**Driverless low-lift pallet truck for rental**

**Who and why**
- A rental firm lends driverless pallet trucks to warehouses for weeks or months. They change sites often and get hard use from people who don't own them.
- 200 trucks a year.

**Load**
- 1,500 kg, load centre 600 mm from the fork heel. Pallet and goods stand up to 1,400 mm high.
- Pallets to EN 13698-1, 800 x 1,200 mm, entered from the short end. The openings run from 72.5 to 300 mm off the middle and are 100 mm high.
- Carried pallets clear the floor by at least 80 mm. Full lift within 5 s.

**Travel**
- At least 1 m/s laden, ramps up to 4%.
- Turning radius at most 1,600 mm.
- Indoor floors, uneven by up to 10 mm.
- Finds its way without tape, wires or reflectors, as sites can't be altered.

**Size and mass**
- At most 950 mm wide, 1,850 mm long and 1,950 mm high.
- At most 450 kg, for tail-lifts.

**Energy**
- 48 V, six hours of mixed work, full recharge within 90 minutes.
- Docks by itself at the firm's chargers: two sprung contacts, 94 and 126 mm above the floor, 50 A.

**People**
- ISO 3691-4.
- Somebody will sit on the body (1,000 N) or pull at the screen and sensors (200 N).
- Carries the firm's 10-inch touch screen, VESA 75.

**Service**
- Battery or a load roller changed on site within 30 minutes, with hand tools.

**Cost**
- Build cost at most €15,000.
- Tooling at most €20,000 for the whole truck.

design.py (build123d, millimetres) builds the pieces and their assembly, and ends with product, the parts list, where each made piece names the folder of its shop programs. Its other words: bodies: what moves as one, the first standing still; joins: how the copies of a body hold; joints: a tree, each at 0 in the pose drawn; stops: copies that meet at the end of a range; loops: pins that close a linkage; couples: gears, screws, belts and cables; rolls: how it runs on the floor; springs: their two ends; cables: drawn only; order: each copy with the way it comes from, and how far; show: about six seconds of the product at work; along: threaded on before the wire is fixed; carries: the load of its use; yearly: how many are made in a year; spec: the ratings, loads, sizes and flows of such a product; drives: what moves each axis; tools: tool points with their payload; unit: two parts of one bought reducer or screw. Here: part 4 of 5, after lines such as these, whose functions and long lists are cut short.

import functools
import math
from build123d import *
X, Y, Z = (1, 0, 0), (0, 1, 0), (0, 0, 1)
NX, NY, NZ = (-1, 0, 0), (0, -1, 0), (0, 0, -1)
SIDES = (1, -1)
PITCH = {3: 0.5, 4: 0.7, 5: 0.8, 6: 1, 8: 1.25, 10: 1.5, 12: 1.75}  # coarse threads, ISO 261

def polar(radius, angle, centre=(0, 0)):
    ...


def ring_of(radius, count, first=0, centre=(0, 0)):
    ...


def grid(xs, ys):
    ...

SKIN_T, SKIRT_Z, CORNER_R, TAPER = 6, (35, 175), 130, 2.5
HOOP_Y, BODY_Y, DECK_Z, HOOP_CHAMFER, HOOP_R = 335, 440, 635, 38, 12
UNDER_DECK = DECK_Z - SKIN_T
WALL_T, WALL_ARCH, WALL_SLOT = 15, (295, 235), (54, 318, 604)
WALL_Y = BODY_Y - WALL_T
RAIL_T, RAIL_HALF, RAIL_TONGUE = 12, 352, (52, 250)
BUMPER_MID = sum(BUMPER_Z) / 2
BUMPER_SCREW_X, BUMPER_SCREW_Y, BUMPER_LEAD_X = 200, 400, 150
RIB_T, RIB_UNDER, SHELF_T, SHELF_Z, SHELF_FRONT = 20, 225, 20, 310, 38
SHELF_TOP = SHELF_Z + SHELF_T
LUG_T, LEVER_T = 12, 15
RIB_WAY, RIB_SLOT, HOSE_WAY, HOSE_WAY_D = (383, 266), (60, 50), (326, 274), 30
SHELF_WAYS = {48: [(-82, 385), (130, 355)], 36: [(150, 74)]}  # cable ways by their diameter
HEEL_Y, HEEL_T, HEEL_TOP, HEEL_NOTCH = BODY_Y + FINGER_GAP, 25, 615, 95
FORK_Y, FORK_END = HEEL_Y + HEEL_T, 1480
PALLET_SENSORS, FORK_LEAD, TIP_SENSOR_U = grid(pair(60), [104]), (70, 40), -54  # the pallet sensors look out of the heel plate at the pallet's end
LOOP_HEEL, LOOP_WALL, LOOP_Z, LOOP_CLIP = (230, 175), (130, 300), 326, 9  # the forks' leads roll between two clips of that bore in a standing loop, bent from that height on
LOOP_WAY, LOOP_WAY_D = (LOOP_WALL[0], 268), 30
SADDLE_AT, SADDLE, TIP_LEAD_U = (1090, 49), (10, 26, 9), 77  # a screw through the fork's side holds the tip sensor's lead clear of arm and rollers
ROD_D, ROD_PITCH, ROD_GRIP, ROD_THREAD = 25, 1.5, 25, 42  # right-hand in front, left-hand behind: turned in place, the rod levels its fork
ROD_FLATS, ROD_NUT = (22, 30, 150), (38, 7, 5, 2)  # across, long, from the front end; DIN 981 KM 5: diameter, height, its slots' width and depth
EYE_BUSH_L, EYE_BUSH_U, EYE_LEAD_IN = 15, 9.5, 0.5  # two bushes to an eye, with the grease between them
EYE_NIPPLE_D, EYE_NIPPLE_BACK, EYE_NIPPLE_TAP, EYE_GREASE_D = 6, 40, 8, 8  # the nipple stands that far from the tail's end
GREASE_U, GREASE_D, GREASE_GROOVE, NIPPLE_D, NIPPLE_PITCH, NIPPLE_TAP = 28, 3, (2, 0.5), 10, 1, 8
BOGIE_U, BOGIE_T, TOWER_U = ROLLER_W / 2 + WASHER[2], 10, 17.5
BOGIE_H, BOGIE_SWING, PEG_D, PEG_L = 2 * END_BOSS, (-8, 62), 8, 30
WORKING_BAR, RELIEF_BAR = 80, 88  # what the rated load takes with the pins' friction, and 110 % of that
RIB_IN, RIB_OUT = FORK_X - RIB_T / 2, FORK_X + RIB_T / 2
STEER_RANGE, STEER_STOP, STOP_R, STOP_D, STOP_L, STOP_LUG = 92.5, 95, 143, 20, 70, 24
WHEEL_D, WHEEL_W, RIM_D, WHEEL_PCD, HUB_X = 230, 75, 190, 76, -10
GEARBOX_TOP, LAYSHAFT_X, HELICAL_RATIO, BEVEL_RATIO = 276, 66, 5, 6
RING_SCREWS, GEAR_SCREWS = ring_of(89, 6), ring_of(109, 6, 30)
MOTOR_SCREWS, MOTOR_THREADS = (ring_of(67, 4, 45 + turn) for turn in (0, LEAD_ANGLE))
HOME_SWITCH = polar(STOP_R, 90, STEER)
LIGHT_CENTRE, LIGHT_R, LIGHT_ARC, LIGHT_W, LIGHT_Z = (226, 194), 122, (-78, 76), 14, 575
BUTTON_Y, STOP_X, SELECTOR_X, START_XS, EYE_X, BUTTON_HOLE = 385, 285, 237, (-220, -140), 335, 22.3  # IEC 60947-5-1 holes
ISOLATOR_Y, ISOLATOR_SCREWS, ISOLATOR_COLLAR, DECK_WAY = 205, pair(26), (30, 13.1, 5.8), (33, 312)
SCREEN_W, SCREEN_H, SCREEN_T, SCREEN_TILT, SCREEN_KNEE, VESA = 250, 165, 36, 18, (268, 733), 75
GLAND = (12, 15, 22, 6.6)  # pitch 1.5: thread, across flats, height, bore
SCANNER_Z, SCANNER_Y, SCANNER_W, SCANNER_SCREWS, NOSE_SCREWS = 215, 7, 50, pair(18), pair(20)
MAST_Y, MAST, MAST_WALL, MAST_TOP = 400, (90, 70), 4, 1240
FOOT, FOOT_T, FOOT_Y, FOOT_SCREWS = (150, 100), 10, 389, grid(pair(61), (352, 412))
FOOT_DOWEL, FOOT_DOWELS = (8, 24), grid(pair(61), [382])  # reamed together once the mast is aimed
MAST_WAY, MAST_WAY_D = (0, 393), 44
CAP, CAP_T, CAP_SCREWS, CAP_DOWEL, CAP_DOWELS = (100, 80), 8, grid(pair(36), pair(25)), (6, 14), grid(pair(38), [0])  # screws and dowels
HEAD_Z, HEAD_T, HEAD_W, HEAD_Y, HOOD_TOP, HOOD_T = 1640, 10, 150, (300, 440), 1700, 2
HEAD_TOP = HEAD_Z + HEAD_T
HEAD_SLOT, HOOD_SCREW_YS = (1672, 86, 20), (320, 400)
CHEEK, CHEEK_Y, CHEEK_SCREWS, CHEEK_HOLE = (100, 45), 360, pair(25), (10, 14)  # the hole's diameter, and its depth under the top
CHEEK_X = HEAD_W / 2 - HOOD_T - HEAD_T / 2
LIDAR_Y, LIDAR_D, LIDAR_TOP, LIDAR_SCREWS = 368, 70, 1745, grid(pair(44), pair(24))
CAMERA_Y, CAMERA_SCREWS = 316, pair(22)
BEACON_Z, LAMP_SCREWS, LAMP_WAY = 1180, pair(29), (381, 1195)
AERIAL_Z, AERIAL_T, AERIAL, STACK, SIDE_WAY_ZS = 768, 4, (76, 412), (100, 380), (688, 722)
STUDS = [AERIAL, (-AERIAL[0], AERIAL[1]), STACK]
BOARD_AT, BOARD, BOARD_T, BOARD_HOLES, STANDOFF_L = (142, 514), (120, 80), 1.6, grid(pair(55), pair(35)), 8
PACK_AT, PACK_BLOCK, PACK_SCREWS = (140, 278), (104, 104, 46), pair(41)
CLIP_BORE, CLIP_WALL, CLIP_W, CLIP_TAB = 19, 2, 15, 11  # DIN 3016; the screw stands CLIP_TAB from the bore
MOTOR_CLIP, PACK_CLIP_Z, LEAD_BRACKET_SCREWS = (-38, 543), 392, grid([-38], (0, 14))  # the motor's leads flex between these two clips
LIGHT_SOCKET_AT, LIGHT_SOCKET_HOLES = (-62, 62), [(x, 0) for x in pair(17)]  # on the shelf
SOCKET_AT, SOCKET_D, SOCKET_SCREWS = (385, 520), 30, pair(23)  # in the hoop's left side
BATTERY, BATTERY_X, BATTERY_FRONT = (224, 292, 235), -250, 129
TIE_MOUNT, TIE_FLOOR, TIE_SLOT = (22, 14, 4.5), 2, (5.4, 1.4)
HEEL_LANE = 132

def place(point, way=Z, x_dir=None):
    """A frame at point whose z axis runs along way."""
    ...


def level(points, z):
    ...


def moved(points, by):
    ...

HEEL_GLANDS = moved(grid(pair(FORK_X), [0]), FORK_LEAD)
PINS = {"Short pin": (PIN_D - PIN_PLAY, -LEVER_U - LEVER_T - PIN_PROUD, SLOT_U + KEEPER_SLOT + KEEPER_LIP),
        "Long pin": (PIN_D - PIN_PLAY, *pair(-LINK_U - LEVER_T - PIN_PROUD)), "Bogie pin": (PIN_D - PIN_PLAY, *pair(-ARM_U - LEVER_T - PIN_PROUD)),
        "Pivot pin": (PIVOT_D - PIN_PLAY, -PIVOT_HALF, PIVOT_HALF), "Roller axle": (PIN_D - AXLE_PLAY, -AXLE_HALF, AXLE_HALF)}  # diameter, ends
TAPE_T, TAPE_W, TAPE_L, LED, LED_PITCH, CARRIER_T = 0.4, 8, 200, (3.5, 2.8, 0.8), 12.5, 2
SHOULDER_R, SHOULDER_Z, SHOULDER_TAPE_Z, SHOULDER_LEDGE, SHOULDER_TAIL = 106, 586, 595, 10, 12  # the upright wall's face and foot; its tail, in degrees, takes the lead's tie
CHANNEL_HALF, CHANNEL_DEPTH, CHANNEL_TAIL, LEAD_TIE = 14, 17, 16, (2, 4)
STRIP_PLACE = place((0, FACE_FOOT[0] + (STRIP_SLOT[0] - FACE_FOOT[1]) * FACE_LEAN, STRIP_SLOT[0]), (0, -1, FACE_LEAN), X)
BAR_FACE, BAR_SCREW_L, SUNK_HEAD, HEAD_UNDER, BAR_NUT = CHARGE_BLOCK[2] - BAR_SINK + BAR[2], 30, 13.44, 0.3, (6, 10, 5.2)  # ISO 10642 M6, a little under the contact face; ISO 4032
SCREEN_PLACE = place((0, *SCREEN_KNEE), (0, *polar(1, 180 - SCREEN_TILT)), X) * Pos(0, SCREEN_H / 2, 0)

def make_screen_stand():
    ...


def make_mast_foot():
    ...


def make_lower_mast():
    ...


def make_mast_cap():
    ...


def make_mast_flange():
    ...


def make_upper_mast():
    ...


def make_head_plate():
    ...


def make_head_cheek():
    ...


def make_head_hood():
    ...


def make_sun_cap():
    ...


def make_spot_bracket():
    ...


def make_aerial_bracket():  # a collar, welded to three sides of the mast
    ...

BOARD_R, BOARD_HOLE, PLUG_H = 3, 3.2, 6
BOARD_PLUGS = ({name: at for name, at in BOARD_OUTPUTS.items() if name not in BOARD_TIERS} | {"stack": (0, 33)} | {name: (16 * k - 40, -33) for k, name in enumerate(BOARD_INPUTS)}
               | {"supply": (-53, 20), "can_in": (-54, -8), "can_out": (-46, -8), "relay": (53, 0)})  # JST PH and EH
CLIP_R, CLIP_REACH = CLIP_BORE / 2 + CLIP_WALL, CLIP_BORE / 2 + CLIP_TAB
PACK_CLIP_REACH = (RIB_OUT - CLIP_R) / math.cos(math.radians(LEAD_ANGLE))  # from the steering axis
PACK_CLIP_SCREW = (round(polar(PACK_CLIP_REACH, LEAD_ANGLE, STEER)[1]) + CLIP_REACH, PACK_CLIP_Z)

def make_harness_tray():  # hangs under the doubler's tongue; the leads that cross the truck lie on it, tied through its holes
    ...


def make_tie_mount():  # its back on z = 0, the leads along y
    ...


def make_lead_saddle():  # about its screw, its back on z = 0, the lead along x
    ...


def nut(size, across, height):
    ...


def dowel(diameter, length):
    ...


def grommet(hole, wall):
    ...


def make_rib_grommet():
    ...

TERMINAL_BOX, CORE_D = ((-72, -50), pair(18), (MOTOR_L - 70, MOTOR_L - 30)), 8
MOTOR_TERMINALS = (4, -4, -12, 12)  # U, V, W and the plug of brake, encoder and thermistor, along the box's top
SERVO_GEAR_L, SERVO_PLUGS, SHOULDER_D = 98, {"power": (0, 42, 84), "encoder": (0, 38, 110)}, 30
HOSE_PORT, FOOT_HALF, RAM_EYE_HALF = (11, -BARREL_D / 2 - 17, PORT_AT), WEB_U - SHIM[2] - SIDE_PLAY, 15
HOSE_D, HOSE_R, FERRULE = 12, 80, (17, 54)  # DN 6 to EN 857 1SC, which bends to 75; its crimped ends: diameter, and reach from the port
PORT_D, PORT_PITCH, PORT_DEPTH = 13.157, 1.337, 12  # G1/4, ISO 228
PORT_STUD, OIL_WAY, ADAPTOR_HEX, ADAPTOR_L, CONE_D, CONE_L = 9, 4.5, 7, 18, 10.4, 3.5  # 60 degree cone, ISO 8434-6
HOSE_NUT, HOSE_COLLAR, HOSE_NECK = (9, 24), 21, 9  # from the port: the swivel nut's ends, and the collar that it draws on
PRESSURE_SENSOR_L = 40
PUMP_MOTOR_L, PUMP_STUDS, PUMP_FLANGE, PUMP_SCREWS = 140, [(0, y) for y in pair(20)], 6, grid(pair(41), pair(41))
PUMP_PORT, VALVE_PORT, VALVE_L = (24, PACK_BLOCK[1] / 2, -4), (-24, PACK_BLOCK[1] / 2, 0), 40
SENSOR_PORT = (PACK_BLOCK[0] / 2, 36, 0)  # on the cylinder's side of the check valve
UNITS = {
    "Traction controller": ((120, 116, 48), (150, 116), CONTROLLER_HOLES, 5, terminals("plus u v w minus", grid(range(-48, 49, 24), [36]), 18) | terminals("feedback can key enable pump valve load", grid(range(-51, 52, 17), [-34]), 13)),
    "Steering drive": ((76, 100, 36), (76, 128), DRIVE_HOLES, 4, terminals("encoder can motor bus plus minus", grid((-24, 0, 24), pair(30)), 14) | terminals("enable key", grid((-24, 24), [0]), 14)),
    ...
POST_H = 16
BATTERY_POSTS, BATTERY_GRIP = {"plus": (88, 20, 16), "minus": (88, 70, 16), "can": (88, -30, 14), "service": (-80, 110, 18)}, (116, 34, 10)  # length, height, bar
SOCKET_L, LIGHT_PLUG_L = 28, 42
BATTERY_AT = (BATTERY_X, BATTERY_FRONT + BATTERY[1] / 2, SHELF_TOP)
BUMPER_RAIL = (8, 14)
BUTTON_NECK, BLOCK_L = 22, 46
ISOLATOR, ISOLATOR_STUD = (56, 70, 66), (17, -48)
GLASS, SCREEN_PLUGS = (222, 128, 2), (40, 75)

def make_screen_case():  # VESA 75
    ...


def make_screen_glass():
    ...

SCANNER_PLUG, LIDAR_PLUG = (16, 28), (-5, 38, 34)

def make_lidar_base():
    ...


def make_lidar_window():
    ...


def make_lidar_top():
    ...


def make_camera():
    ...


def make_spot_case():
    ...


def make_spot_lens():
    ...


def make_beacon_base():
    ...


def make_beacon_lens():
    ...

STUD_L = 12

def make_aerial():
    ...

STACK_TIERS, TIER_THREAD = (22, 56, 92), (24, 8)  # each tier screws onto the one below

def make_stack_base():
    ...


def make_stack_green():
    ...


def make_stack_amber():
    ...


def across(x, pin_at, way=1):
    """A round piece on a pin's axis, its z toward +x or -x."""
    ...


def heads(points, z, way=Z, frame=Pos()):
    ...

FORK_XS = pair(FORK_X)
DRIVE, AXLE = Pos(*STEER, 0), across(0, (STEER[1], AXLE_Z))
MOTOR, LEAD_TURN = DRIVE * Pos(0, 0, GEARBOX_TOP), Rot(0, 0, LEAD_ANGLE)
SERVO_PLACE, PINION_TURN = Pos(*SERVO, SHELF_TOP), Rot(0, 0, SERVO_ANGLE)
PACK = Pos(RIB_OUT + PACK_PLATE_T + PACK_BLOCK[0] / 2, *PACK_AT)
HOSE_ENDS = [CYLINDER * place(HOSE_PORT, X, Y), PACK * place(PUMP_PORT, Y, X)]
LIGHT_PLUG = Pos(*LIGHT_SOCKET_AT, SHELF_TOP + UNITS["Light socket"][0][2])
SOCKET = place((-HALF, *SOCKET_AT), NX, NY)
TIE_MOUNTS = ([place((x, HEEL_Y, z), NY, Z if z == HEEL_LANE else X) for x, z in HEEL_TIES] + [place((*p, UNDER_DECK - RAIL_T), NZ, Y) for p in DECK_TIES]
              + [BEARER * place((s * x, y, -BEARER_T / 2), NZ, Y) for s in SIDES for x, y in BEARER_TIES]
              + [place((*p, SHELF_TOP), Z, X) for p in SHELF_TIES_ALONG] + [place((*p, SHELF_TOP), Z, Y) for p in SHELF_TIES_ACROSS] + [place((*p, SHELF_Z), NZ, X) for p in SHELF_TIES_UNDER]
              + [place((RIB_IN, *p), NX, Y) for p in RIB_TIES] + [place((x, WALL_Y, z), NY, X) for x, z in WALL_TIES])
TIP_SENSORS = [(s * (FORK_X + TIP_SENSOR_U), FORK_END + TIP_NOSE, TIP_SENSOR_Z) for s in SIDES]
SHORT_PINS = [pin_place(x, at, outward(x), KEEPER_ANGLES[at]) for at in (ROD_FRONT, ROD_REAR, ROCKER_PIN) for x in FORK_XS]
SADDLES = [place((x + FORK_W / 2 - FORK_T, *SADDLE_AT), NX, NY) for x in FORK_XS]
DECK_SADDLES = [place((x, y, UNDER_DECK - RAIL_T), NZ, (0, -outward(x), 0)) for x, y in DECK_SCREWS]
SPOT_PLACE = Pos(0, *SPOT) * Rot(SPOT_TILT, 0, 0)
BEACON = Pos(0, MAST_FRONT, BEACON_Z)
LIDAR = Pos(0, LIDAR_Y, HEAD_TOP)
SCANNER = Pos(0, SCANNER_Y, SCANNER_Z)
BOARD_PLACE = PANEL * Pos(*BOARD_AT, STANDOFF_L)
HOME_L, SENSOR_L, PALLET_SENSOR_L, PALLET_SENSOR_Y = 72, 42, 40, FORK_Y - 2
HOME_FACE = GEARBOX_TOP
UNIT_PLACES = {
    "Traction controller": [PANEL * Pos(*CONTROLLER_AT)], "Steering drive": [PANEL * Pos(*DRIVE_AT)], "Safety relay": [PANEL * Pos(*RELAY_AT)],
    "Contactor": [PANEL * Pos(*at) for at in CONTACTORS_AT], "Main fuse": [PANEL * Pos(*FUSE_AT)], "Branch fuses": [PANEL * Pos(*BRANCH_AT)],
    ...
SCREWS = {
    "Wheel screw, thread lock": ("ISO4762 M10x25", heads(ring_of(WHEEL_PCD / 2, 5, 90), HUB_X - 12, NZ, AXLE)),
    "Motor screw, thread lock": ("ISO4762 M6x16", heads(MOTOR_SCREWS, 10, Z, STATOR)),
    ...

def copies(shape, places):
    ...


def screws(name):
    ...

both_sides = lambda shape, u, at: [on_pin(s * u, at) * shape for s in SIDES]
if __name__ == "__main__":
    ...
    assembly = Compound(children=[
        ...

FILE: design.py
        *copies(make_lead_saddle(), SADDLES + DECK_SADDLES),  # Lead saddle
        *copies(make_tie_mount(), TIE_MOUNTS),  # Tie mount
        Pos(0, 0, 0) * make_harness_tray(),  # Harness tray-1
        *copies(grommet(48, SHELF_T), heads(SHELF_WAYS[48], SHELF_TOP)),  # Shelf grommet 48
        *copies(grommet(36, SHELF_T), heads(SHELF_WAYS[36], SHELF_TOP)),  # Shelf grommet 36
        *copies(make_rib_grommet(), [across(s * RIB_OUT, RIB_WAY, s) for s in SIDES]),  # Rib grommet
        across(RIB_OUT, HOSE_WAY) * grommet(HOSE_WAY_D, RIB_T),  # Hose grommet-1
        place((LOOP_WAY[0], WALL_Y, LOOP_WAY[1]), NY) * grommet(LOOP_WAY_D, WALL_T),  # Wall grommet-1
        place((*MAST_WAY, UNDER_DECK - RAIL_T), NZ) * grommet(MAST_WAY_D, RAIL_T + SKIN_T + FOOT_T),  # Deck grommet-1
        Pos(0, 0, 0) * make_screen_stand(),  # Screen stand-1
        SCREEN_PLACE * make_screen_case(),  # Screen case-1
        SCREEN_PLACE * make_screen_glass(),  # Screen glass-1
        Pos(0, 0, DECK_Z) * make_mast_foot(),  # Mast foot-1
        *copies(dowel(*FOOT_DOWEL), heads(FOOT_DOWELS, DECK_Z + FOOT_T - 2, NZ)),  # Foot dowel
        Pos(0, MAST_Y, 0) * make_lower_mast(),  # Lower mast-1
        Pos(0, MAST_Y, MAST_TOP) * make_mast_cap(),  # Mast cap-1
        *copies(grommet(14, MAST_WALL), [across(s * MAST[0] / 2, at, s) for s, at in zip((1, 1, -1, -1), grid([MAST_Y], (*SIDE_WAY_ZS, SIDE_WAY_ZS[1])) + [LAMP_WAY])]),  # Grommet
        *copies(dowel(*CAP_DOWEL), heads(moved(CAP_DOWELS, (0, MAST_Y)), MAST_TOP)),  # Cap dowel
        Pos(0, MAST_Y, MAST_TOP + CAP_T) * make_mast_flange(),  # Mast flange-1
        Pos(0, MAST_Y, 0) * make_upper_mast(),  # Upper mast-1
        Pos(0, 0, HEAD_Z) * make_head_plate(),  # Head plate-1
        *both_sides(make_head_cheek(), CHEEK_X, (CHEEK_Y, HEAD_Z)),  # Head cheek
        Pos(0, 0, 0) * make_head_hood(),  # Head hood-1
        Pos(0, CAMERA_Y, HEAD_TOP) * make_camera(),  # Depth camera-1
        LIDAR * make_lidar_base(),  # Lidar base-1
        LIDAR * make_lidar_window(),  # Lidar window-1
        LIDAR * make_lidar_top(),  # Lidar top-1
        Pos(0, LIDAR_Y, LIDAR_TOP) * make_sun_cap(),  # Sun cap-1
        Pos(0, 0, 0) * make_spot_bracket(),  # Spot bracket-1
        SPOT_PLACE * make_spot_case(),  # Warning spot-1
        SPOT_PLACE * make_spot_lens(),  # Warning spot lens-1
        BEACON * make_beacon_base(),  # Beacon base-1
        BEACON * Pos(0, -36, -2) * make_beacon_lens(),  # Beacon lens-1
        Pos(0, 0, AERIAL_Z) * make_aerial_bracket(),  # Aerial bracket-1
        *copies(make_aerial(), heads(STUDS[:2], AERIAL_Z)),  # Aerial
        *copies(nut(12, 18, 6), heads(STUDS, AERIAL_Z - AERIAL_T, NZ)),  # Stud nut
        Pos(*STACK, AERIAL_Z) * make_stack_base(),  # Stack light base-1
        Pos(*STACK, AERIAL_Z) * make_stack_green(),  # Stack light green-1
        Pos(*STACK, AERIAL_Z) * make_stack_amber(),  # Stack light amber-1
        *screws("Wheel screw, thread lock"),  # Wheel screw, thread lock
        *screws("Motor screw, thread lock"),  # Motor screw, thread lock
        *screws("Ring gear screw, thread lock"),  # Ring gear screw, thread lock
        *screws("Slewing ring screw, thread lock"),  # Slewing ring screw, thread lock
        *screws("Servo screw, thread lock"),  # Servo screw, thread lock
        *screws("Caster screw, thread lock"),  # Caster screw, thread lock
        *screws("Pack screw, thread lock"),  # Pack screw, thread lock
        *screws("Pack plate screw, thread lock"),  # Pack plate screw, thread lock
        *screws("Pinion screw, thread lock"),  # Pinion screw, thread lock
        *screws("Keeper screw, thread lock"),  # Keeper screw, thread lock
        *screws("Lead bracket screw, thread lock"),  # Lead bracket screw, thread lock
        *screws("Clip screw, thread lock"),  # Clip screw, thread lock
        *screws("Saddle screw"),  # Saddle screw
        *screws("Deck saddle screw"),  # Deck saddle screw
        *screws("Loop clip screw, thread lock"),  # Loop clip screw, thread lock
        *screws("Tie mount screw"),  # Tie mount screw
        *screws("Tray screw, thread lock"),  # Tray screw, thread lock
        *screws("Light socket screw"),  # Light socket screw
        *screws("Diode screw, thread lock"),  # Diode screw, thread lock
        *screws("Socket screw"),  # Socket screw
        *screws("Pump screw"),  # Pump screw
        *screws("Bumper screw, thread lock"),  # Bumper screw, thread lock
        *screws("Charging block screw, thread lock"),  # Charging block screw, thread lock
        *screws("Charging bar screw, thread lock"),  # Charging bar screw, thread lock
        *screws("Power panel screw"),  # Power panel screw
        *screws("Controller screw, thread lock"),  # Controller screw, thread lock
        *screws("Power unit screw"),  # Power unit screw
        *screws("Sounder screw"),  # Sounder screw
        *screws("Board screw"),  # Board screw
        *screws("Control panel screw"),  # Control panel screw
        *screws("Control unit screw, thread lock"),  # Control unit screw, thread lock
        *screws("Height switch screw, thread lock"),  # Height switch screw, thread lock
        *screws("Battery screw, thread lock"),  # Battery screw, thread lock
        *screws("Battery angle screw, thread lock"),  # Battery angle screw, thread lock
        *screws("Isolator screw"),  # Isolator screw
        *screws("Mast screw, thread lock"),  # Mast screw, thread lock
        *screws("Upper mast screw, thread lock"),  # Upper mast screw, thread lock
        *screws("Cheek screw"),  # Cheek screw
        *screws("Camera screw"),  # Camera screw
        *screws("Lidar screw"),  # Lidar screw
        *screws("Hood screw, thread lock"),  # Hood screw, thread lock
        *screws("Sun cap screw, thread lock"),  # Sun cap screw, thread lock
        *screws("Spot bracket screw, thread lock"),  # Spot bracket screw, thread lock
        *screws("Spot screw, thread lock"),  # Spot screw, thread lock
        *screws("Beacon screw"),  # Beacon screw
        *screws("Stand screw, thread lock"),  # Stand screw, thread lock
        *screws("Screen screw"),  # Screen screw
        *screws("Scanner screw, thread lock"),  # Scanner screw, thread lock
        *screws("Scanner bracket screw, thread lock"),  # Scanner bracket screw, thread lock
        *screws("Cover screw"),  # Cover screw
    ])


RED, DARK, ORANGE, SIGNAL, DATA = "#c02020 plastic", "black rubber", "orange plastic", "grey plastic", "#2f8f4e plastic"
BEND, ARCH_R, SENSOR_LEAD_D = 3.5, 85, 4  # least bend radius, in diameters; radius of the motor's leads where they flex
SLEEVE_WALL = 0.5  # braid, round the leads that flex


def point(frame, *local):
    return tuple((frame * Pos(*local)).position)


def port(name, terminal, copy=0):
    size, *_, posts = UNITS[name]
    x, y, across, height = posts[terminal]
    return point(UNIT_PLACES[name][copy], x, y, size[2] + height)


def socket(name):
    return point(BOARD_PLACE, *BOARD_PLUGS[name], BOARD_T + PLUG_H)


def post(name):
    return point(Pos(BATTERY_AT), *BATTERY_POSTS[name][:2], BATTERY[2] + POST_H)


def button(x):
    return x, BUTTON_Y - 15, UNDER_DECK - BLOCK_L + 22


def fixed_to(body, *points):
    return [(*p, body) for p in points]


def lead(d, finish, *corners, radius=None):
    """A cable from terminal to terminal, rounded at its corners; a fourth word names a corner's body."""
    spots, bodies = [Vector(c[:3]) for c in corners], [(*c, "chassis")[3] for c in corners]
    ways = [(b - a).normalized() for a, b in zip(spots, spots[1:])]
    through = [(bodies[0], spots[0], ways[0])]
    for body, spot, before, after in zip(bodies[1:], spots[1:], ways, ways[1:]):
        half, radius = math.radians(before.get_angle(after)) / 2, radius or BEND * d
        reach, crown = radius * math.tan(half), spot + (after - before) * (radius / (1 + math.cos(half)) * math.tan(half) / 2)
        for station in ((body, spot - before * reach, before), (body, crown, (before + after).normalized()), (body, spot + after * reach, after)):
            if (station[1] - through[-1][1]).dot(station[2]) > 1 and (station[1] - spots[-1]).length > 1:
                through.append(station)
    through.append((bodies[-1], spots[-1], ways[-1]))
    return {"d": d, "finish": finish, "through": [[body, [round(v, 2) for v in spot], [round(v, 3) for v in way]] for body, spot, way in through]}


def spliced(first, *more):
    return first | {"through": first["through"] + [station for stretch in more for station in stretch["through"][1:]]}


def sleeve_over(d):
    """The outside of a sleeve round four leads."""
    return round(d * (1 + math.sqrt(2)) + 2 * SLEEVE_WALL, 1)


def by_the_motor(*points):
    return [point(DRIVE * LEAD_TURN, *p) for p in points]


def motor_arch(d, finish, u=0, v=0):
    """Free from the clip on the brake, over the steering axis, to the clip on the pack plate."""
    (x, z), down = MOTOR_CLIP, PACK_CLIP_REACH + v
    start, *onward = by_the_motor((x + CLIP_W / 2, u, z + v), (down, u, z + v), (down, u, PACK_CLIP_Z + CLIP_W / 2))
    return lead(d, finish, *fixed_to("drive unit", start), *onward, radius=ARCH_R + v)


def motor_lead(k, finish, *corners):
    """Up from the terminal box into the arch, down onto the shelf, and on by the corners."""
    (u, v), (x, z) = ring_of(CORE_D / math.sqrt(2), 4, 45)[k], MOTOR_CLIP
    foot, top, riser = (TERMINAL_BOX[0][0] + 6, MOTOR_TERMINALS[k]), GEARBOX_TOP + TERMINAL_BOX[2][1], x - CLIP_W / 2 - BEND * CORE_D - 10 - v
    held = lead(CORE_D, finish, *fixed_to("drive unit", *by_the_motor((*foot, top), (*foot, top + 12), (riser, u, top + 53 - 3 * v), (riser, u, z + v), (x + CLIP_W / 2, u, z + v))))
    arch = motor_arch(CORE_D, finish, u, v)
    clip = arch["through"][-1][1]
    lane = SHELF_TOP + TIE_MOUNT[2] + CLIP_BORE / 2 + clip[1] - PACK_CLIP_SCREW[0] + CLIP_REACH
    return spliced(held, arch, lead(CORE_D, finish, clip, (*clip[:2], lane), *corners))


LOOP_SEAT, LOOP_LEADS = LOOP_CLIP / 2 + CLIP_WALL, ring_of(SENSOR_LEAD_D / math.sqrt(2), 4)


def fork_loop(d, u=0, v=0):
    """Stands between heel plate and rear wall, and rolls up by half the lift at an unchanged radius of twelve diameters."""
    up, down = (LOOP_HEEL[0] + u, HEEL_Y - LOOP_SEAT + v), (LOOP_WALL[0] - u, BODY_Y + LOOP_SEAT + v)
    radius = math.dist(up, down) / 2
    return lead(d, DARK, *fixed_to("fork frame", (*up, LOOP_HEEL[1] + CLIP_W / 2)), (*up, LOOP_Z + radius), (*down, LOOP_Z + radius), (*down, LOOP_WALL[1] + CLIP_W / 2), radius=radius)


def fork_lead(k, on_fork, *corners):
    """From a sensor along the heel plate into the loop, in through the rear wall, and on by the corners."""
    u, v = LOOP_LEADS[k]
    loop = fork_loop(SENSOR_LEAD_D, u, v)
    first, last = (loop["through"][end][1] for end in (0, -1))
    along = [(*p[:2], HEEL_LANE - u) for p in (on_fork[-1], first)]
    return spliced(lead(SENSOR_LEAD_D, DARK, *fixed_to("fork frame", *on_fork, *along, first)), loop, lead(SENSOR_LEAD_D, DARK, last, (*last[:2], LOOP_WAY[1] - 6 - v), *corners))


def from_tip(k):
    x, (u, nose, z), (gland, low) = FORK_XS[k], TIP_SENSORS[k], HEEL_GLANDS[k]
    side, face, out = x + TIP_LEAD_U, nose - SENSOR_L, HEEL_Y - GLAND[2] - 16
    return [(u, face, z), (u, face - 30, z), (side, FORK_END - 40, low), (side, FORK_Y + 80, low), (gland, FORK_Y + 20, low), (gland, out, low), (gland, out, low + 24), (gland, HEEL_Y - LOOP_SEAT, low + 48)]


def from_pallet_sensor(k):
    x, z = PALLET_SENSORS[k]
    return [(x, PALLET_SENSOR_Y - PALLET_SENSOR_L + 4, z + 4)]


def into_mast(x, y, z, lane, *outside):
    """From the stretch outside through a grommet at (y, z), then down its lane to the deck."""
    return [*outside, (x, y, z), (x, y, z - 24), (*lane, DECK_Z + 16), (*lane, UNDER_DECK)]


def from_stud(x, y, slot, lane):
    side, z = math.copysign(1, x), SIDE_WAY_ZS[1]
    return into_mast(side * 20, MAST_Y + slot, z, lane, (x, y, AERIAL_Z - STUD_L), (x, y, z), (side * (MAST[0] / 2 + 9), MAST_Y + slot, z))


LIGHT_LEAD_D, COIL_TURNS, COIL_PITCH, COIL_TOP = 3, 10, 9, 500


def from_centre_tape(x):
    return [point(STRIP_PLACE, x, TAPE_L / 2 + up, LIGHT_LEAD_D / 2 - CHANNEL_DEPTH) for up in (0, CHANNEL_TAIL + 12)]


def to_shoulder(s):
    """Along the inside of the cover."""
    pad, over = from_centre_tape(s * LIGHT_LEAD_D)
    radius, start = SHOULDER_R + LIGHT_LEAD_D / 2, LIGHT_ARC[0]
    tail = [(190, LIGHT_CENTRE[1] - radius), polar(radius + 0.6, start - SHOULDER_TAIL / 2, LIGHT_CENTRE), polar(radius, start, LIGHT_CENTRE)]
    return [pad, over, (s * 150, *over[1:]), *((s * x, y, SHOULDER_TAPE_Z) for x, y in tail)]


def coiled_lead():
    """Hangs from the cover to its plug; 660 of lead in the coil let the cover come right off before it is unplugged."""
    pad, over = from_centre_tape(0)
    reach = BEND * LIGHT_LEAD_D * math.sqrt(2)
    coil = [(*polar(reach, 45 + 90 * k, polar(-reach, 45, LIGHT_SOCKET_AT)), COIL_TOP - k * COIL_PITCH / 4) for k in range(4 * COIL_TURNS + 1)]
    return [pad, over, (*LIGHT_SOCKET_AT, over[2]), *coil, point(LIGHT_PLUG, 0, 0, LIGHT_PLUG_L)]


MAIN, CHARGER, PUMP = 0, 1, 2
ISOLATOR_STUDS = [(s * (ISOLATOR[0] / 2 + 10), ISOLATOR_Y + ISOLATOR_STUD[0], UNDER_DECK + ISOLATOR_STUD[1]) for s in SIDES]
PUMP_POSTS = [point(PACK, *p, PACK_BLOCK[2] / 2 + PUMP_MOTOR_L + 14) for p in PUMP_STUDS]
CHARGE_POSTS = [point(p, 0, 0, -BAR_SCREW_L) for p in SCREWS["Charging bar screw, thread lock"][1][:2]]
SERVO_POSTS = {name: point(SERVO_PLACE, x, y, z + SERVO_GEAR_L) for name, (x, y, z) in SERVO_PLUGS.items()}
VALVE_POST, SOCKET_POST = point(PACK * Pos(VALVE_PORT), 0, VALVE_L - 16, 17), point(SOCKET, 0, SOCKET_D / 2, 8 - SOCKET_L)
HOSE_TIPS = [point(end, 0, 0, FERRULE[1]) for end in HOSE_ENDS]
LIGHT_POST = point(LIGHT_PLUG, -11, 0, -8)
SCANNER_POSTS = [point(SCANNER, s * (SCANNER_W / 2 + 5), *SCANNER_PLUG) for s in SIDES]
PRESSURE_POST = point(PACK * Pos(SENSOR_PORT), PRESSURE_SENSOR_L, 0, 0)
SCREEN_LEADS = [[point(SCREEN_PLACE, x, -SCREEN_H / 2 - out, 11) for out in (8, 30)] for x in SCREEN_PLUGS]
LIDAR_X, LIDAR_BACK, LIDAR_Z = point(LIDAR, *LIDAR_PLUG)

# Rails
#   48 V, 120 A peak: battery (50 Ah) - isolator - fuse 125 A - main contactor 150 A - traction controller (90 A peak) - motor, three single cores; 16 mm2
#   48 V, switched: main contactor - fuse 40 A - pump contactor - pump motor (30 A), 10 mm2; main contactor - fuse 30 A - steering drive (20 A peak), 6 mm2
#   48 V, live: main fuse - fuse 10 A - converter, 2.5 mm2; main fuse - fuse 5 A - key inputs, which keep both drives' logic awake and precharge their capacitors
#   Charging, 50 A: bars - blocking diode - charging contactor - main fuse - isolator - battery; 16 mm2. The diode keeps the bars dead whatever the contactor does,
#     and its monitor tells the IO board when the dock is live. A flat battery is woken through the service socket, which goes straight to its fused charging plug
#   24 V, 10 A: converter - computer and screen; Ethernet switch, which powers lidar and camera; IO board; safety relay and obstacle scanner
# Drivers and inputs
#   Traction motor, its brake, encoder and thermistor; coil of the pump contactor; lowering valve; pressure sensor: traction controller.
#     It weighs the pallet as it leaves the floor and again at the top; above 110 % of the rating it stops the pump, refuses to travel, and only lowers
#   Steering servo and its encoder: steering drive.  CAN: battery - computer - IO board - safety relay - steering drive - traction controller
#   Stop buttons and bumper: first zone of the safety relay, two channels. It stops both drives and drops the main contactor; only the inner start button resets it,
#     and only while the contactor's mirror contact shows it open
#   Obstacle scanner, body first, and tip sensors, forks first: second zone. The traction controller brakes on its ramp, then both drives lose their enable; the contactor stays in,
#     and the IO board may resume once the field is clear. Each tip sensor has two opposed outputs, so that a broken or shorted lead reads as an obstacle
#   Traction encoder: branched at the controller's plug to the safety relay, which watches speed and direction. Forks first it trips above 0.3 m/s, from which the laden truck stops in 90
#     of the tip sensors' 400. Only under 0.1 m/s, from which it stops in 9 of the bumper's 16, does it switch the scanner to its docking field and let the tips near a wall
#   Selector and outer start button: safety relay. In hand mode, while that button is held, it passes over bumper and scanner, closes the contactor and lets the truck back away,
#     forks first at 0.1 m/s. The stop buttons are never passed over
#   Height, home and pallet sensors, dock monitor: inputs of the IO board, each fed through a resettable fuse of its own.  Lamps, sounder, charging contactor, resume: its outputs
# The leads are bundled, tied to the tray and the screwed mounts, between these to adhesive mounts, and end in lugs or plugs; ties, adhesive mounts, lugs and plugs aren't drawn
CABLES = [
    lead(HOSE_D, DARK, *fixed_to("cylinder", HOSE_TIPS[0]), (97, *HOSE_TIPS[0][1:]), (145, *HOSE_WAY), (HOSE_TIPS[1][0], *HOSE_WAY), HOSE_TIPS[1], radius=HOSE_R),
    motor_arch(sleeve_over(CORE_D), DARK),
    fork_loop(sleeve_over(SENSOR_LEAD_D)),
    # Motors
    motor_lead(0, ORANGE, (194, 304, 346), (322, 363, 356), port("Traction controller", "w")),
    motor_lead(1, ORANGE, (190, 318, 339), (298, 363, 356), port("Traction controller", "v")),
    motor_lead(2, SIGNAL, (183, 350, 342), (218, 363, 334), port("Traction controller", "feedback")),
    motor_lead(3, ORANGE, (187, 332, 349), (274, 363, 358), port("Traction controller", "u")),
    lead(7, ORANGE, SERVO_POSTS["power"], (130, 344, 512), (76, 344, 512), (76, 344, 430), (176, 344, 430), port("Steering drive", "motor")),
    lead(5, SIGNAL, SERVO_POSTS["encoder"], (130, 352, 538), (92, 352, 538), (92, 352, 468), (152, 352, 468), (152, 352, 430), port("Steering drive", "encoder")),
    # 48 V
    lead(8, RED, post("plus"), (-68, 295, 581), (-68, 222, 581), ISOLATOR_STUDS[1]),
    lead(8, RED, ISOLATOR_STUDS[0], (72, 222, 581), (72, 268, 604), (72, 320, 604), (261, 320, 604), (261, 320, 536), port("Main fuse", "a")),
    lead(8, RED, port("Main fuse", "b"), (309, 391, 564), (228, 391, 564), (228, 328, 564), (228, 328, 480), port("Contactor", "a", MAIN)),
    lead(8, RED, port("Contactor", "b", MAIN), (252, 328, 480), (308, 328, 480), (308, 328, 398), (250, 328, 398), port("Traction controller", "plus")),
    lead(8, DARK, post("minus"), (-136, 345, 581), (-104, 345, 594), (100, 345, 594), (134, 345, 608), (378, 345, 608), (378, 363, 398), port("Traction controller", "minus")),
    lead(6, RED, port("Contactor", "a", MAIN), (142, 359, 480), (142, 359, 570), port("Branch fuses", "live")),
    lead(6, RED, port("Contactor", "b", MAIN), (252, 359, 504), (162, 359, 504), (162, 359, 570), port("Branch fuses", "switched")),
    lead(6, RED, port("Branch fuses", "pump"), (216, 393, 570), (216, 348, 570), (216, 348, 508), (216, 408, 508), (336, 408, 508), (336, 359, 508), port("Contactor", "a", PUMP)),
    lead(6, RED, port("Contactor", "b", PUMP), (360, 359, 504), (260, 359, 504), (260, 312, 504), (260, 312, 455), PUMP_POSTS[0]),
    lead(6, DARK, port("Traction controller", "minus"), (368, 363, 398), (368, 363, 316), (212, 363, 316), (212, 168, 316), (212, 168, 364), (212, 120, 364), (212, 120, 455), PUMP_POSTS[1]),
    lead(5, RED, port("Branch fuses", "steer"), (179, 375, 570), (179, 375, 430), port("Steering drive", "plus")),
    lead(5, DARK, port("Traction controller", "minus"), (346, 336, 398), (346, 336, 436), (346, 375, 436), (232, 375, 436), (232, 375, 370), port("Steering drive", "minus")),
    lead(3, RED, port("Branch fuses", "key"), (125, 393, 552), (200, 393, 552), (200, 393, 480), (200, 364, 480), (200, 364, 400), port("Steering drive", "key")),
    lead(3, RED, port("Steering drive", "key"), (200, 375, 388), (200, 352, 388), (281, 352, 388), (281, 352, 328), port("Traction controller", "key")),
    lead(4, RED, port("Branch fuses", "control"), (111, 368, 570), (111, 368, 604), (-116, 368, 604), (-116, 400, 604), (-116, 400, 344), (-84, 400, 344), (-84, 400, 274), (-300, 400, 274),
         (-300, 400, 304), (-300, 114, 304), (-264, 114, 304), (-264, 114, 274), port("Converter", "plus")),
    lead(4, DARK, post("minus"), (-162, 364, 581), (-112, 364, 581), (-112, 404, 581), (-112, 404, 340), (-80, 404, 340), (-80, 404, 276), (-264, 404, 276), (-264, 404, 308), (-264, 136, 308),
         (-264, 136, 274), (-264, 84, 274), port("Converter", "minus")),
    # Charging
    lead(8, RED, CHARGE_POSTS[0], (171, 16, 126), (171, 68, 240), (146, 68, 290), (146, 68, 394), (54, 62, 394), port("Charging diode", "bar")),
    lead(8, RED, port("Charging diode", "out"), (6, 92, 364), (188, 92, 364), (188, 359, 364), (188, 359, 444), (306, 359, 444), port("Contactor", "b", CHARGER)),
    lead(8, RED, port("Contactor", "a", CHARGER), (252, 359, 480), (252, 359, 592), (309, 359, 592), (309, 359, 536), port("Main fuse", "b")),
    lead(8, DARK, CHARGE_POSTS[1], (171, 16, 94), (171, 82, 240), (156, 80, 290), (156, 80, 360), (178, 180, 360), (178, 304, 360), (178, 304, 420), (236, 304, 420), (236, 363, 420), (236, 363, 348),
         (346, 363, 348), port("Traction controller", "minus")),
    lead(3, SIGNAL, port("Charging diode", "sense"), (30, 70, 372), (80, 70, 372), (80, 70, 340), (80, 392, 340), (132, 392, 340), (132, 392, 452), (208, 392, 452), (208, 392, 481), (182, 392, 481), socket("dock")),
    lead(7, DARK, post("service"), (-380, 385, 581), SOCKET_POST),
    # Down the mast
    lead(5, DATA, (LIDAR_X, LIDAR_BACK, LIDAR_Z), (LIDAR_X, 428, LIDAR_Z), (LIDAR_X, 412, HEAD_Z - 20), (-8, 404, DECK_Z + 40), (-8, 404, UNDER_DECK), (-8, 404, 600), (-8, 360, 600), (-76, 360, 600),
         (-76, 416, 600), (-120, 416, 600), (-120, 416, 340), (-80, 416, 340), (-80, 376, 340), (-80, 376, 252), (-224, 376, 252), (-224, 376, 292), (-300, 376, 292), (-300, 156, 292), (-300, 156, 242),
         port("Ethernet switch", "lidar")),
    lead(5, DATA, (46, CAMERA_Y, HEAD_SLOT[0]), (64, CAMERA_Y, HEAD_SLOT[0]), (64, 414, HEAD_SLOT[0]), (3, 414, HEAD_SLOT[0]), (0, 408, DECK_Z + 40), (0, 408, UNDER_DECK), (0, 408, 606), (-116, 408, 606),
         (-116, 408, 336), (-116, 356, 336), (-68, 356, 336), (-68, 396, 336), (-68, 396, 261), (-224, 396, 261), (-224, 396, 300), (-292, 396, 300), (-292, 156, 300), (-292, 156, 261),
         port("Ethernet switch", "camera")),
    lead(5, DARK, *into_mast(20, MAST_Y, SIDE_WAY_ZS[0], (12, 396), *SCREEN_LEADS[1], (125, 310, 680), (110, MAST_Y, SIDE_WAY_ZS[0])), (12, 396, 608), (-88, 396, 608), (-88, 396, 266), (-216, 396, 266),
         (-216, 324, 266), (-284, 324, 266), (-284, 266, 266), port("Computer", "screen")),
    lead(5, DARK, *SCREEN_LEADS[0], (*DECK_WAY, DECK_Z + GLAND[2] + 22), (*DECK_WAY, UNDER_DECK - RAIL_T), (33, 312, 596), (-92, 312, 596), (-92, 312, 556), (-92, 392, 556), (-92, 392, 276),
         (-232, 392, 276), (-232, 316, 276), (-284, 316, 276), (-284, 266, 276), (-284, 266, 218), port("Computer", "touch")),
    lead(3, DARK, *from_stud(*AERIAL, 2, (8, 404)), (8, 404, 604), (-116, 404, 604), (-116, 404, 344), (-116, 380, 344), (-92, 380, 344), (-92, 380, 266), (-212, 380, 266), (-212, 320, 266),
         (-276, 320, 266), (-276, 294, 266), port("Computer", "aerial_r")),
    lead(3, DARK, *from_stud(-AERIAL[0], AERIAL[1], 0, (-14, 398)), (-14, 398, 612), (-108, 398, 612), (-108, 398, 348), (-108, 368, 348), (-80, 368, 348), (-80, 368, 272), (-276, 368, 272),
         (-276, 294, 272), (-276, 294, 218), port("Computer", "aerial_l")),
    lead(3, DARK, *from_stud(*STACK, -2, (12, 386)), (12, 386, 608), (12, 360, 608), (116, 360, 608), (116, 360, 576), (116, 388, 576), (116, 388, 547), (142, 388, 547), socket("stack")),
    lead(3, DARK, *into_mast(-24, LAMP_WAY[0], LAMP_WAY[1] + 2, (-2, 380), point(SPOT_PLACE, -30, 0, -27), point(SPOT_PLACE, -30, 0, -44), (-60, 340, LAMP_WAY[1] + 2), (-60, LAMP_WAY[0], LAMP_WAY[1] + 2)),
         (-2, 380, 608), (88, 380, 608), (88, 380, 547), (112, 380, 547), socket("spot")),
    lead(3, DARK, *into_mast(-28, LAMP_WAY[0], LAMP_WAY[1] - 2, (-12, 386), point(BEACON, -21, -16, -11), point(BEACON, -64, -16, -11), (-64, LAMP_WAY[0], LAMP_WAY[1] - 2)), (-12, 386, 604),
         (88, 386, 604), (88, 386, 576), (124, 386, 576), (124, 386, 547), socket("beacon")),
    # 24 V, CAN and Ethernet
    lead(5, SIGNAL, port("Converter", "computer"), (-284, 114, 242), (-284, 114, 304), (-284, 168, 304), (-284, 168, 266), (-284, 210, 266), port("Computer", "supply")),
    lead(5, SIGNAL, port("Converter", "switch"), (-292, 84, 242), (-292, 84, 204), (-292, 156, 204), port("Ethernet switch", "supply")),
    lead(5, SIGNAL, port("Converter", "board"), (-280, 114, 210), (-280, 316, 210), (-216, 316, 210), (-216, 316, 276), (-216, 368, 276), (-88, 368, 276), (-88, 368, 340), (-132, 368, 340),
         (-132, 420, 340), (-132, 420, 606), (12, 420, 606), (12, 376, 606), (89, 376, 606), (89, 376, 534), socket("supply")),
    lead(5, DATA, port("Computer", "lan"), (-292, 210, 218), (-292, 210, 164), (-292, 156, 164), (-292, 156, 223), port("Ethernet switch", "lan")),
    lead(5, DATA, SCANNER_POSTS[1], (-48, 23, 243), (-48, 23, 296), (-216, 23, 296), (-216, 64, 296), (-216, 64, 240), (-256, 64, 240), (-256, 64, 280), (-256, 104, 280), (-292, 104, 280),
         (-292, 156, 280), port("Ethernet switch", "scanner")),
    lead(4, DATA, post("can"), (-162, 245, 600), (-162, 416, 600), (-128, 416, 600), (-128, 416, 336), (-96, 416, 336), (-96, 384, 336), (-96, 384, 268), (-220, 384, 268), (-220, 384, 300),
         (-284, 384, 300), (-284, 238, 300), (-284, 238, 218), port("Computer", "battery")),
    lead(4, DATA, port("Computer", "can"), (-280, 238, 266), (-280, 238, 300), (-280, 376, 300), (-216, 376, 300), (-216, 376, 268), (-88, 376, 268), (-88, 376, 344), (-88, 272, 344), (72, 272, 344),
         (72, 384, 344), (72, 384, 460), (120, 384, 460), (120, 384, 506), (88, 384, 506), socket("can_in")),
    lead(4, DATA, socket("can_out"), (96, 388, 506), (96, 388, 452), (132, 388, 452), (132, 332, 452), (132, 332, 420), (84, 332, 420), (84, 332, 376), (119, 332, 376), port("Safety relay", "can")),
    lead(4, DATA, port("Safety relay", "can"), (119, 332, 376), (119, 332, 340), (152, 332, 340), (152, 332, 370), port("Steering drive", "can")),
    lead(4, DATA, port("Steering drive", "bus"), (176, 360, 370), (228, 360, 370), (228, 392, 370), (228, 392, 328), (228, 348, 328), (264, 348, 328), port("Traction controller", "can")),
    # Stop circuit
    lead(4, SIGNAL, port("Converter", "relay"), (-276, 84, 210), (-276, 120, 210), (-276, 120, 284), (-276, 372, 284), (-76, 372, 284), (-76, 372, 348), (-76, 272, 348), (89, 272, 348), (89, 324, 348),
         (89, 324, 392), port("Safety relay", "supply")),
    lead(4, SIGNAL, button(STOP_X), (285, 352, 605), (285, 352, 556), (285, 412, 556), (72, 412, 556), (72, 412, 472), (72, 380, 472), (72, 380, 440), (72, 332, 440), (119, 332, 440),
         port("Safety relay", "stop_r")),
    lead(4, SIGNAL, button(-STOP_X), (-285, 332, 609), (89, 332, 609), (89, 332, 440), port("Safety relay", "stop_l")),
    lead(4, SIGNAL, (BUMPER_LEAD_X, -BUMPER_RAIL[0], BUMPER_MID), (BUMPER_LEAD_X, 26, BUMPER_MID), (164, 26, 130), (164, 75, 240), (143, 79, 290), (143, 79, 340), (143, 112, 340), (176, 112, 340),
         (176, 328, 340), (89, 328, 340), (89, 328, 376), port("Safety relay", "bumper")),
    lead(5, SIGNAL, SCANNER_POSTS[0], (48, 23, 243), (48, 23, 300), (140, 23, 300), (140, 76, 300), (140, 76, 344), (84, 76, 344), (84, 324, 344), (84, 324, 400), (128, 324, 400), (128, 324, 360),
         (89, 324, 360), port("Safety relay", "scanner")),
    lead(4, SIGNAL, button(START_XS[1]), (-140, 328, 605), (89, 328, 605), (89, 328, 424), port("Safety relay", "reset")),
    lead(4, SIGNAL, button(START_XS[0]), (-220, 324, 605), (89, 324, 605), (89, 324, 408), port("Safety relay", "hold")),
    lead(4, SIGNAL, button(SELECTOR_X), (237, 332, 605), (104, 332, 605), (104, 332, 440), port("Safety relay", "mode")),
    lead(4, SIGNAL, port("Traction controller", "feedback"), (247, 363, 344), (156, 363, 344), (156, 328, 344), (156, 328, 392), (119, 328, 392), port("Safety relay", "speed")),
    lead(4, SIGNAL, port("Safety relay", "out"), (119, 332, 424), (119, 332, 456), (119, 380, 456), (188, 380, 456), (188, 380, 420), (230, 380, 420), (230, 348, 420), (230, 348, 452),
         port("Contactor", "coil", MAIN)),
    lead(3, SIGNAL, port("Contactor", "mirror", MAIN), (250, 352, 452), (212, 352, 452), (212, 384, 452), (132, 384, 452), (132, 384, 408), (132, 336, 408), (104, 336, 408), port("Safety relay", "mirror")),
    lead(4, SIGNAL, port("Safety relay", "enable"), (119, 332, 360), (152, 332, 360), (152, 380, 360), (232, 380, 360), (232, 380, 296), (298, 380, 296), (298, 348, 296), (298, 348, 328),
         port("Traction controller", "enable")),
    lead(4, SIGNAL, port("Safety relay", "steer"), (119, 332, 408), (119, 332, 368), (152, 332, 368), (152, 332, 400), port("Steering drive", "enable")),
    lead(3, SIGNAL, socket("relay"), (195, 384, 514), (195, 384, 456), (76, 384, 456), (76, 384, 392), (76, 328, 392), (104, 328, 392), port("Safety relay", "status")),
    lead(3, SIGNAL, socket("resume"), (184, 392, 547), (160, 392, 547), (160, 392, 460), (128, 392, 460), (128, 336, 460), (128, 336, 424), (104, 336, 424), port("Safety relay", "resume")),
    # Coils and lamps
    lead(4, SIGNAL, port("Traction controller", "pump"), (315, 348, 328), (276, 348, 328), (276, 348, 452), (338, 348, 452), port("Contactor", "coil", PUMP)),
    lead(4, SIGNAL, port("Traction controller", "valve"), (332, 344, 328), (204, 344, 328), (204, 216, 328), (236, 216, 328), VALVE_POST),
    lead(4, SIGNAL, socket("charge"), (172, 388, 547), (172, 388, 500), (284, 388, 500), (284, 348, 500), (284, 348, 452), port("Contactor", "coil", CHARGER)),
    lead(4, SIGNAL, socket("sounder"), (160, 376, 547), (96, 376, 547), (96, 376, 600), (96, 344, 600), (-96, 344, 600), (-96, 384, 600), (-96, 384, 488), port("Sounder", "lead")),
    lead(3, SIGNAL, socket("lights"), (100, 392, 547), (76, 392, 547), (76, 392, 340), (76, 272, 340), (-100, 272, 340), (-100, 62, 340), LIGHT_POST),
    lead(LIGHT_LEAD_D, DARK, *coiled_lead()),
    *(lead(LIGHT_LEAD_D, SIGNAL, *to_shoulder(s)) for s in SIDES),
    # Sensors
    lead(3, DARK, port("Height switch", "lead", 0), (-72, 372, 420), (-72, 372, 344), (-100, 372, 344), (-100, 268, 344), (80, 268, 344), (80, 392, 344), (80, 392, 481), (118, 392, 481), socket("low")),
    lead(3, DARK, port("Height switch", "lead", 1), (-72, 296, 575), (-72, 296, 608), (-72, 392, 608), (102, 392, 608), (102, 392, 481), socket("high")),
    lead(3, DARK, (*HOME_SWITCH, HOME_FACE + HOME_L), (0, 318, 360), (0, 276, 360), (0, 276, 336), (68, 276, 336), (68, 388, 336), (134, 388, 336), (134, 388, 481), socket("home")),
    lead(3, DARK, PRESSURE_POST, (372, 176, 278), (372, 352, 278), (372, 352, 328), (349, 352, 328), port("Traction controller", "load")),
    fork_lead(1, from_tip(0), (130, 364, 259), (130, 364, 356), (168, 364, 356), (168, 364, 392), (136, 364, 392), (136, 328, 392), (136, 328, 360), (104, 328, 360), port("Safety relay", "tip_r")),
    fork_lead(2, from_tip(1), (133, 368, 262), (133, 368, 336), (164, 368, 336), (164, 332, 336), (104, 332, 336), (104, 332, 376), port("Safety relay", "tip_l")),
    fork_lead(0, from_pallet_sensor(0), (127, 368, 262), (127, 368, 356), (166, 368, 356), (166, 368, 481), socket("pallet_r")),
    fork_lead(3, from_pallet_sensor(1), (130, 372, 265), (130, 372, 404), (184, 372, 404), (184, 372, 440), (150, 372, 440), (150, 372, 481), socket("pallet_l")),
]


# ---------------------------------------------------------------- the product
def n(name, *numbers):
    return [f"{name}-{k}" for k in numbers or (1,)]


def upto(name, count):
    return n(name, *range(1, count + 1))


def twins(name, *numbers):
    """The two copies that belong to each numbered pin, roller or fork."""
    return [c for k in numbers for c in n(name, 2 * k - 1, 2 * k)]


def ones(*names):
    return [f"{name}-1" for name in names]


def all_of(name):
    return upto(name, len(SCREWS[name][1]))


def made(material, finish, *names):
    return {name: {"folder": name.lower().replace(" ", "_"), "material": material, "finish": finish} for name in names}


def tapped(d, depth, points, way=Z, pitch=None, male=False):
    return [{"male": male, "d": d, "pitch": pitch or PITCH[d], "from": list(p), "to": list(Vector(p) + Vector(way) * depth)} for p in points]


def tier_thread(tier, male=False):
    return tapped(TIER_THREAD[0], TIER_THREAD[1] + (0 if male else 3), [(0, 0, STACK_TIERS[tier])], Z, 1.5, male)


def sold(what, **parts):
    """The parts of one bought unit: name=(finish, material, grams, threads)."""
    return {name.replace("_", " "): {"bought": what, **dict(zip(("finish", "material", "grams", "threads"), facts))} for name, facts in parts.items()}


def put(what, way=None, travel=None, path=None):
    step = {"put": [what] if isinstance(what, str) else what}
    return step | ({"path": path} if path else {"from": list(way), "travel": travel} if way else {})


def drive_in(name, travel=None):
    """One step for each way that these screws come from."""
    standard, places = SCREWS[name]
    ways = {}
    for k, at in enumerate(places, 1):
        ways.setdefault(tuple(round(v, 4) + 0 for v in Plane(at).z_dir), []).append(f"{name}-{k}")
    return [put(names, way, travel or int(standard.split("x")[-1]) + 2) for way, names in ways.items()]


def group(name, *steps):
    return {"group": name, "steps": list(steps)}


def from_both_sides(right_left, travel):
    return [put(copy, way, travel) for copy, way in zip(right_left, (X, NX))]


def keyed(k):
    """A short pin goes in with its keeper on."""
    at, name = Plane(SHORT_PINS[k - 1]), f"short pin {k}"
    return [group(name, put(n("Short pin", k)), put(n("Pin keeper", k), at.x_dir, 26)), put(f"@{name}", at.z_dir, 75), put(n("Keeper screw, thread lock", k), at.z_dir, 14)]


def tie_mounts(numbers):
    """One step for the mounts on each face, and one for their screws; they come from the front, those on the rib from below."""
    ways = {}
    for k in numbers:
        ways.setdefault(tuple(round(v, 4) + 0 for v in Plane(TIE_MOUNTS[k]).z_dir), []).append(k + 1)
    return [put(n(name, *on_face), path=[list(Vector(way) * 20), [0, 0, -250] if way == NX else [0, -450, 0]]) for way, on_face in ways.items() for name in ("Tie mount", "Tie mount screw")]


def kept(*numbers):
    return [c for name in ("Short pin", "Pin keeper", "Keeper screw, thread lock") for c in n(name, *numbers)]


def joined(kind, firsts, seconds):
    return [[a, b, kind] for a, b in zip(firsts, seconds * len(firsts) if len(seconds) == 1 else seconds)]


def doubled(names):
    return [c for c in names for _ in SIDES]


def hinge(name, on, moves, at, axis=X, **more):
    return {"name": name, "type": "hinge", "on": on, "moves": moves, "at": list(at), "axis": list(axis), **more}


S235, S355, STEEL, ALU = "mild steel S235", "structural steel S355", "steel", "aluminium"
SLATE, FORK_GREY, BLACK_PAINT, BLACK, GREY = "#565e6c paint", "#8b8d8e paint", "black paint", "black plastic", "#5a6068 plastic"
GEARBOX = "upright AGV drive gearbox 30:1, helical and bevel, oil filled"
TRACTION = "servo motor 48 V 1.5 kW 3000 rpm with 16 N m spring brake, hand release and sine-cosine safety encoder"
HANDS = ("right", "left")
PORT_THREAD = tapped(PORT_D, PORT_STUD, [(0, 0, 0)], NZ, PORT_PITCH, True)

PIECES = {
    **made(S235, SLATE, "Skirt", "Hoop", "Deck doubler", "Cover bearer", "Rear wall", "Caster ledge", "Cover post", "Cover tab", "Mast foot", "Lower mast", "Mast cap", "Aerial bracket"),
    **made(S355, SLATE, "Drive shelf", "Rib", "Link tower", "Cylinder cheek"),
    **made(S355, FORK_GREY, "Heel plate", "Fork web", "Ram bracket"),
    **made(S235, FORK_GREY, "Fork", "Tip rim", "Tip plate"),
    **made(S355, BLACK_PAINT, "Rocker lever", "Rocker tube", "Upper link", "Link bar", "Arm crank", "Arm bridge", "Arm side"),
    **made(S355, "zinc steel", "Bogie plate", "Pin keeper"),
    **made("steel C45", "zinc steel", "Front rod eye", "Rear rod eye"),
    **made(S235, "zinc steel", "Bearing spacer", "Spacer ring", "Battery angle", "Pack plate", "Lead bracket", "Harness tray"),
    **made(S355, BLACK_PAINT, "Scanner bracket"),
    **made(S235, BLACK_PAINT, "Spot bracket"),
    **made(S235, "light grey paint", "Screen stand"),
    **made("alloy steel 42CrMo4", "zinc steel", "Pull rod"),  # rod and pins are 42CrMo4+QT as bought, 750 MPa at yield
    **made("alloy steel 42CrMo4", "blackened steel", *PINS),
    **made("alloy steel 42CrMo4", "steel", "Steering pinion"),
    **made("phosphor bronze", "bronze", "Flanged bush"),
    **made("ABS", "#ffc907 plastic", "Cover"),
    **made("resin", "white plastic", "Right lens", "Left lens", "Centre lens", "Right carrier", "Left carrier", "Centre carrier"),
    **made("acetal (POM)", "#00b08c plastic", "Charging block"),
    **made("copper", "copper", "Charging bar"),
    **made("aluminium 6061-T6", "aluminium", "Upper mast", "Mast flange", "Head plate", "Power panel", "Control panel"),
    **made("aluminium 6061-T6", SLATE, "Head cheek"),
    **made("aluminium 5052-H32", "#aeb2ba paint", "Head hood"),
    **made("aluminium 5052-H32", SLATE, "Sun cap"),
    **made("FR4", "green plastic", "IO board"),
    # Screws without thread lock in their name have a nylon patch instead: they lie next to ABS or PC, or come out for service
    **{name: {"bought": standard} for name, (standard, places) in SCREWS.items()},
    **{name: {"bought": SCREWS[name][0], "finish": "zinc steel"} for name in ("Charging bar screw, thread lock", "Charging block screw, thread lock", "Mast screw, thread lock", "Deck saddle screw")},
    "Cable gland": {"bought": "GLAND M12"},
    "Stud nut": {"bought": "ISO4035 M12x1"},
    "Terminal washer": {"bought": "ISO7089 M6"},
    "Terminal nut": {"bought": "ISO4032 M6"},
    "Steering stop": {"bought": f"ISO2338 {STOP_D}x{STOP_L}"},
    "Bogie stop": {"bought": f"ISO2338 {PEG_D}x{PEG_L}"},
    "Foot dowel": {"bought": "ISO2338 {}x{}".format(*FOOT_DOWEL)},
    "Cap dowel": {"bought": "ISO2338 {}x{}".format(*CAP_DOWEL)},
    "Bearing outer ring": {"bought": "BEARING 6204"},
    "Bearing inner ring": {"bought": "BEARING 6204"},
    "Circlip 20": {"bought": "circlip DIN 471 20 x 1.2", "finish": "blackened steel", "material": "spring steel", "flexible": True},
    **sold("slotted spring pin ISO 8752 5 x 35", Roll_pin=("blackened steel", "spring steel")),
    **sold("lock nut DIN 981 KM 5, M25 x 1.5", Rod_lock_nut=("zinc steel", STEEL, 28, tapped(ROD_D, ROD_NUT[1], [(0, 0, 0)], Z, ROD_PITCH))),
    "Left-hand lock nut": {"bought": "lock nut DIN 981 KM 5, M25 x 1.5 left-hand", "finish": "zinc steel", "material": STEEL, "grams": 28, "threads": tapped(ROD_D, ROD_NUT[1], [(0, 0, 0)], Z, ROD_PITCH)},
    **sold("large washer DIN 440 for M8, 28 x 3", Pinion_washer=("zinc steel", STEEL)),
    **sold("shim ring DIN 988 22 x 30 x 2", Shim=("steel", STEEL)),
    **sold("support washer DIN 988 20 x 28 x 2", Support_washer=("steel", STEEL)),
    **{f"{where} bush": {"bought": f"wrapped bush ISO 3547 20 x 23 x {length}, PTFE on bronze on a steel back, runs dry, 140 MPa", "finish": "zinc steel", "material": STEEL}
       for where, length in (("Long", RIB_T), ("Link", LEVER_T), ("Bogie", BOGIE_T))},
    **sold(f"wrapped bimetal bush ISO 3547 20 x 23 x {EYE_BUSH_L}, bronze with grease pockets on a steel back, 140 MPa swinging when greased", Eye_bush=("bronze", STEEL)),  # 63 MPa as the rated load is picked up
    **sold("grease nipple DIN 71412 A M6", Eye_nipple=("zinc steel", STEEL, 3, tapped(EYE_NIPPLE_D, 5.5, [(0, 0, 0)], NZ, male=True))),
    **sold("grease nipple DIN 71412 A M10 x 1", Grease_nipple=("zinc steel", STEEL, 6, tapped(NIPPLE_D, 5.5, [(0, 0, 0)], NZ, NIPPLE_PITCH, True))),
    **sold("polyurethane load roller 80 x 70 for 6204 bearings", Roller_core=("steel", STEEL, 730), Roller_tyre=("#b8452a plastic", "polyurethane", 180)),
    **sold("polyurethane drive wheel 230 x 75", Drive_wheel_rim=(BLACK_PAINT, "cast iron", 4800), Drive_tyre=("#b8452a plastic", "polyurethane", 1150)),
    # A castor's spring holds its arm on the lower stop; it gives way from 400 N, and takes 570 at the top, which leaves 1.7 kN on the drive wheel of the empty truck
    **sold("sprung swivel castor 100 x 40, 300 kg, travel 13, with coil spring of wire 7, outer 40, free length 80, 110 N/mm", Caster_plate=("zinc steel", STEEL, 1300), Caster_fork=("zinc steel", STEEL, 1100),
           Caster_arm=("zinc steel", STEEL, 480), Caster_spring=(BLACK_PAINT, "spring steel", 220), Caster_wheel=("#b8452a plastic", "polyurethane", 900)),
    **sold("single-acting hydraulic cylinder, bore 55, stroke 115, 140 bar, with bushed eyes and hose-burst valve",
           Cylinder_barrel=(BLACK_PAINT, STEEL, 2900, tapped(PORT_D, PORT_DEPTH, [HOSE_PORT], NX, PORT_PITCH)), Cylinder_ram=("chrome", STEEL, 2450)),
    **sold("crimped end with G1/4 swivel nut and 60 degree cone, of a hydraulic hose DN 6, EN 857 1SC, 225 bar",
           Hose_end=("zinc steel", STEEL, 45), Hose_nut=("zinc steel", STEEL, 22, tapped(PORT_D, HOSE_COLLAR - HOSE_NUT[0], [(0, 0, HOSE_NUT[0])], Z, PORT_PITCH))),
    **sold("hydraulic adaptor G1/4 male to G1/4 male with 60 degree seat, with sealing ring",
           Hose_adaptor=("zinc steel", STEEL, 34, PORT_THREAD + tapped(PORT_D, ADAPTOR_L - ADAPTOR_HEX, [(0, 0, ADAPTOR_HEX)], Z, PORT_PITCH, True))),
    **sold("pressure sensor G1/4, 0 to 160 bar, 24 V, 4 to 20 mA", Pressure_sensor=("steel", STEEL, 60, PORT_THREAD)),
    **sold(f"hydraulic gear pump in manifold, 5 litres a minute, with check valve and relief valve set to {RELIEF_BAR} bar",
           Pump_block=("aluminium", ALU, 2600, tapped(10, 16, [(-PACK_BLOCK[0] / 2, y, 0) for y in PACK_SCREWS], X) + tapped(14, 20, [VALVE_PORT], NY, 1.5) + tapped(PORT_D, PORT_DEPTH, [PUMP_PORT], NY, PORT_PITCH)
                       + tapped(PORT_D, PORT_DEPTH, [SENSOR_PORT], NX, PORT_PITCH) + [t for s in SIDES for t in tapped(6, 13, level(PUMP_SCREWS, s * PACK_BLOCK[2] / 2), (0, 0, -s))])),
    **sold("oil tank 0.85 litres with breather, filled with 0.7 litres of HLP 32", Oil_tank=("white plastic", "HDPE", 850)),
    **sold("DC pump motor 48 V 1 kW with thermal switch", Pump_motor=(BLACK_PAINT, STEEL, 4200)),
    **sold("solenoid cartridge valve 24 V 18 W, normally closed, with lowering throttle and manual override", Lowering_valve=(BLACK, STEEL, 320, tapped(14, 16, [(0, 0, 0)], NY, 1.5, True))),
    **sold(GEARBOX, Gearbox_housing=("#30343a paint", "cast iron", 12500, tapped(6, 8, level(MOTOR_THREADS, GEARBOX_TOP), NZ) + tapped(8, 12, level(GEAR_SCREWS, GEARBOX_TOP), NZ)),
           Gearbox_cover=("#30343a paint", "cast iron", 750), Input_pinion=("steel", STEEL, 140), Pinion_shaft=("steel", STEEL, 1400),
           Output_shaft=("steel", STEEL, 2900, tapped(10, 16, level(ring_of(WHEEL_PCD / 2, 5, 90), HUB_X))), Pinion_shaft_bearing=("steel", STEEL, 60), Output_bearing=("steel", STEEL, 220)),
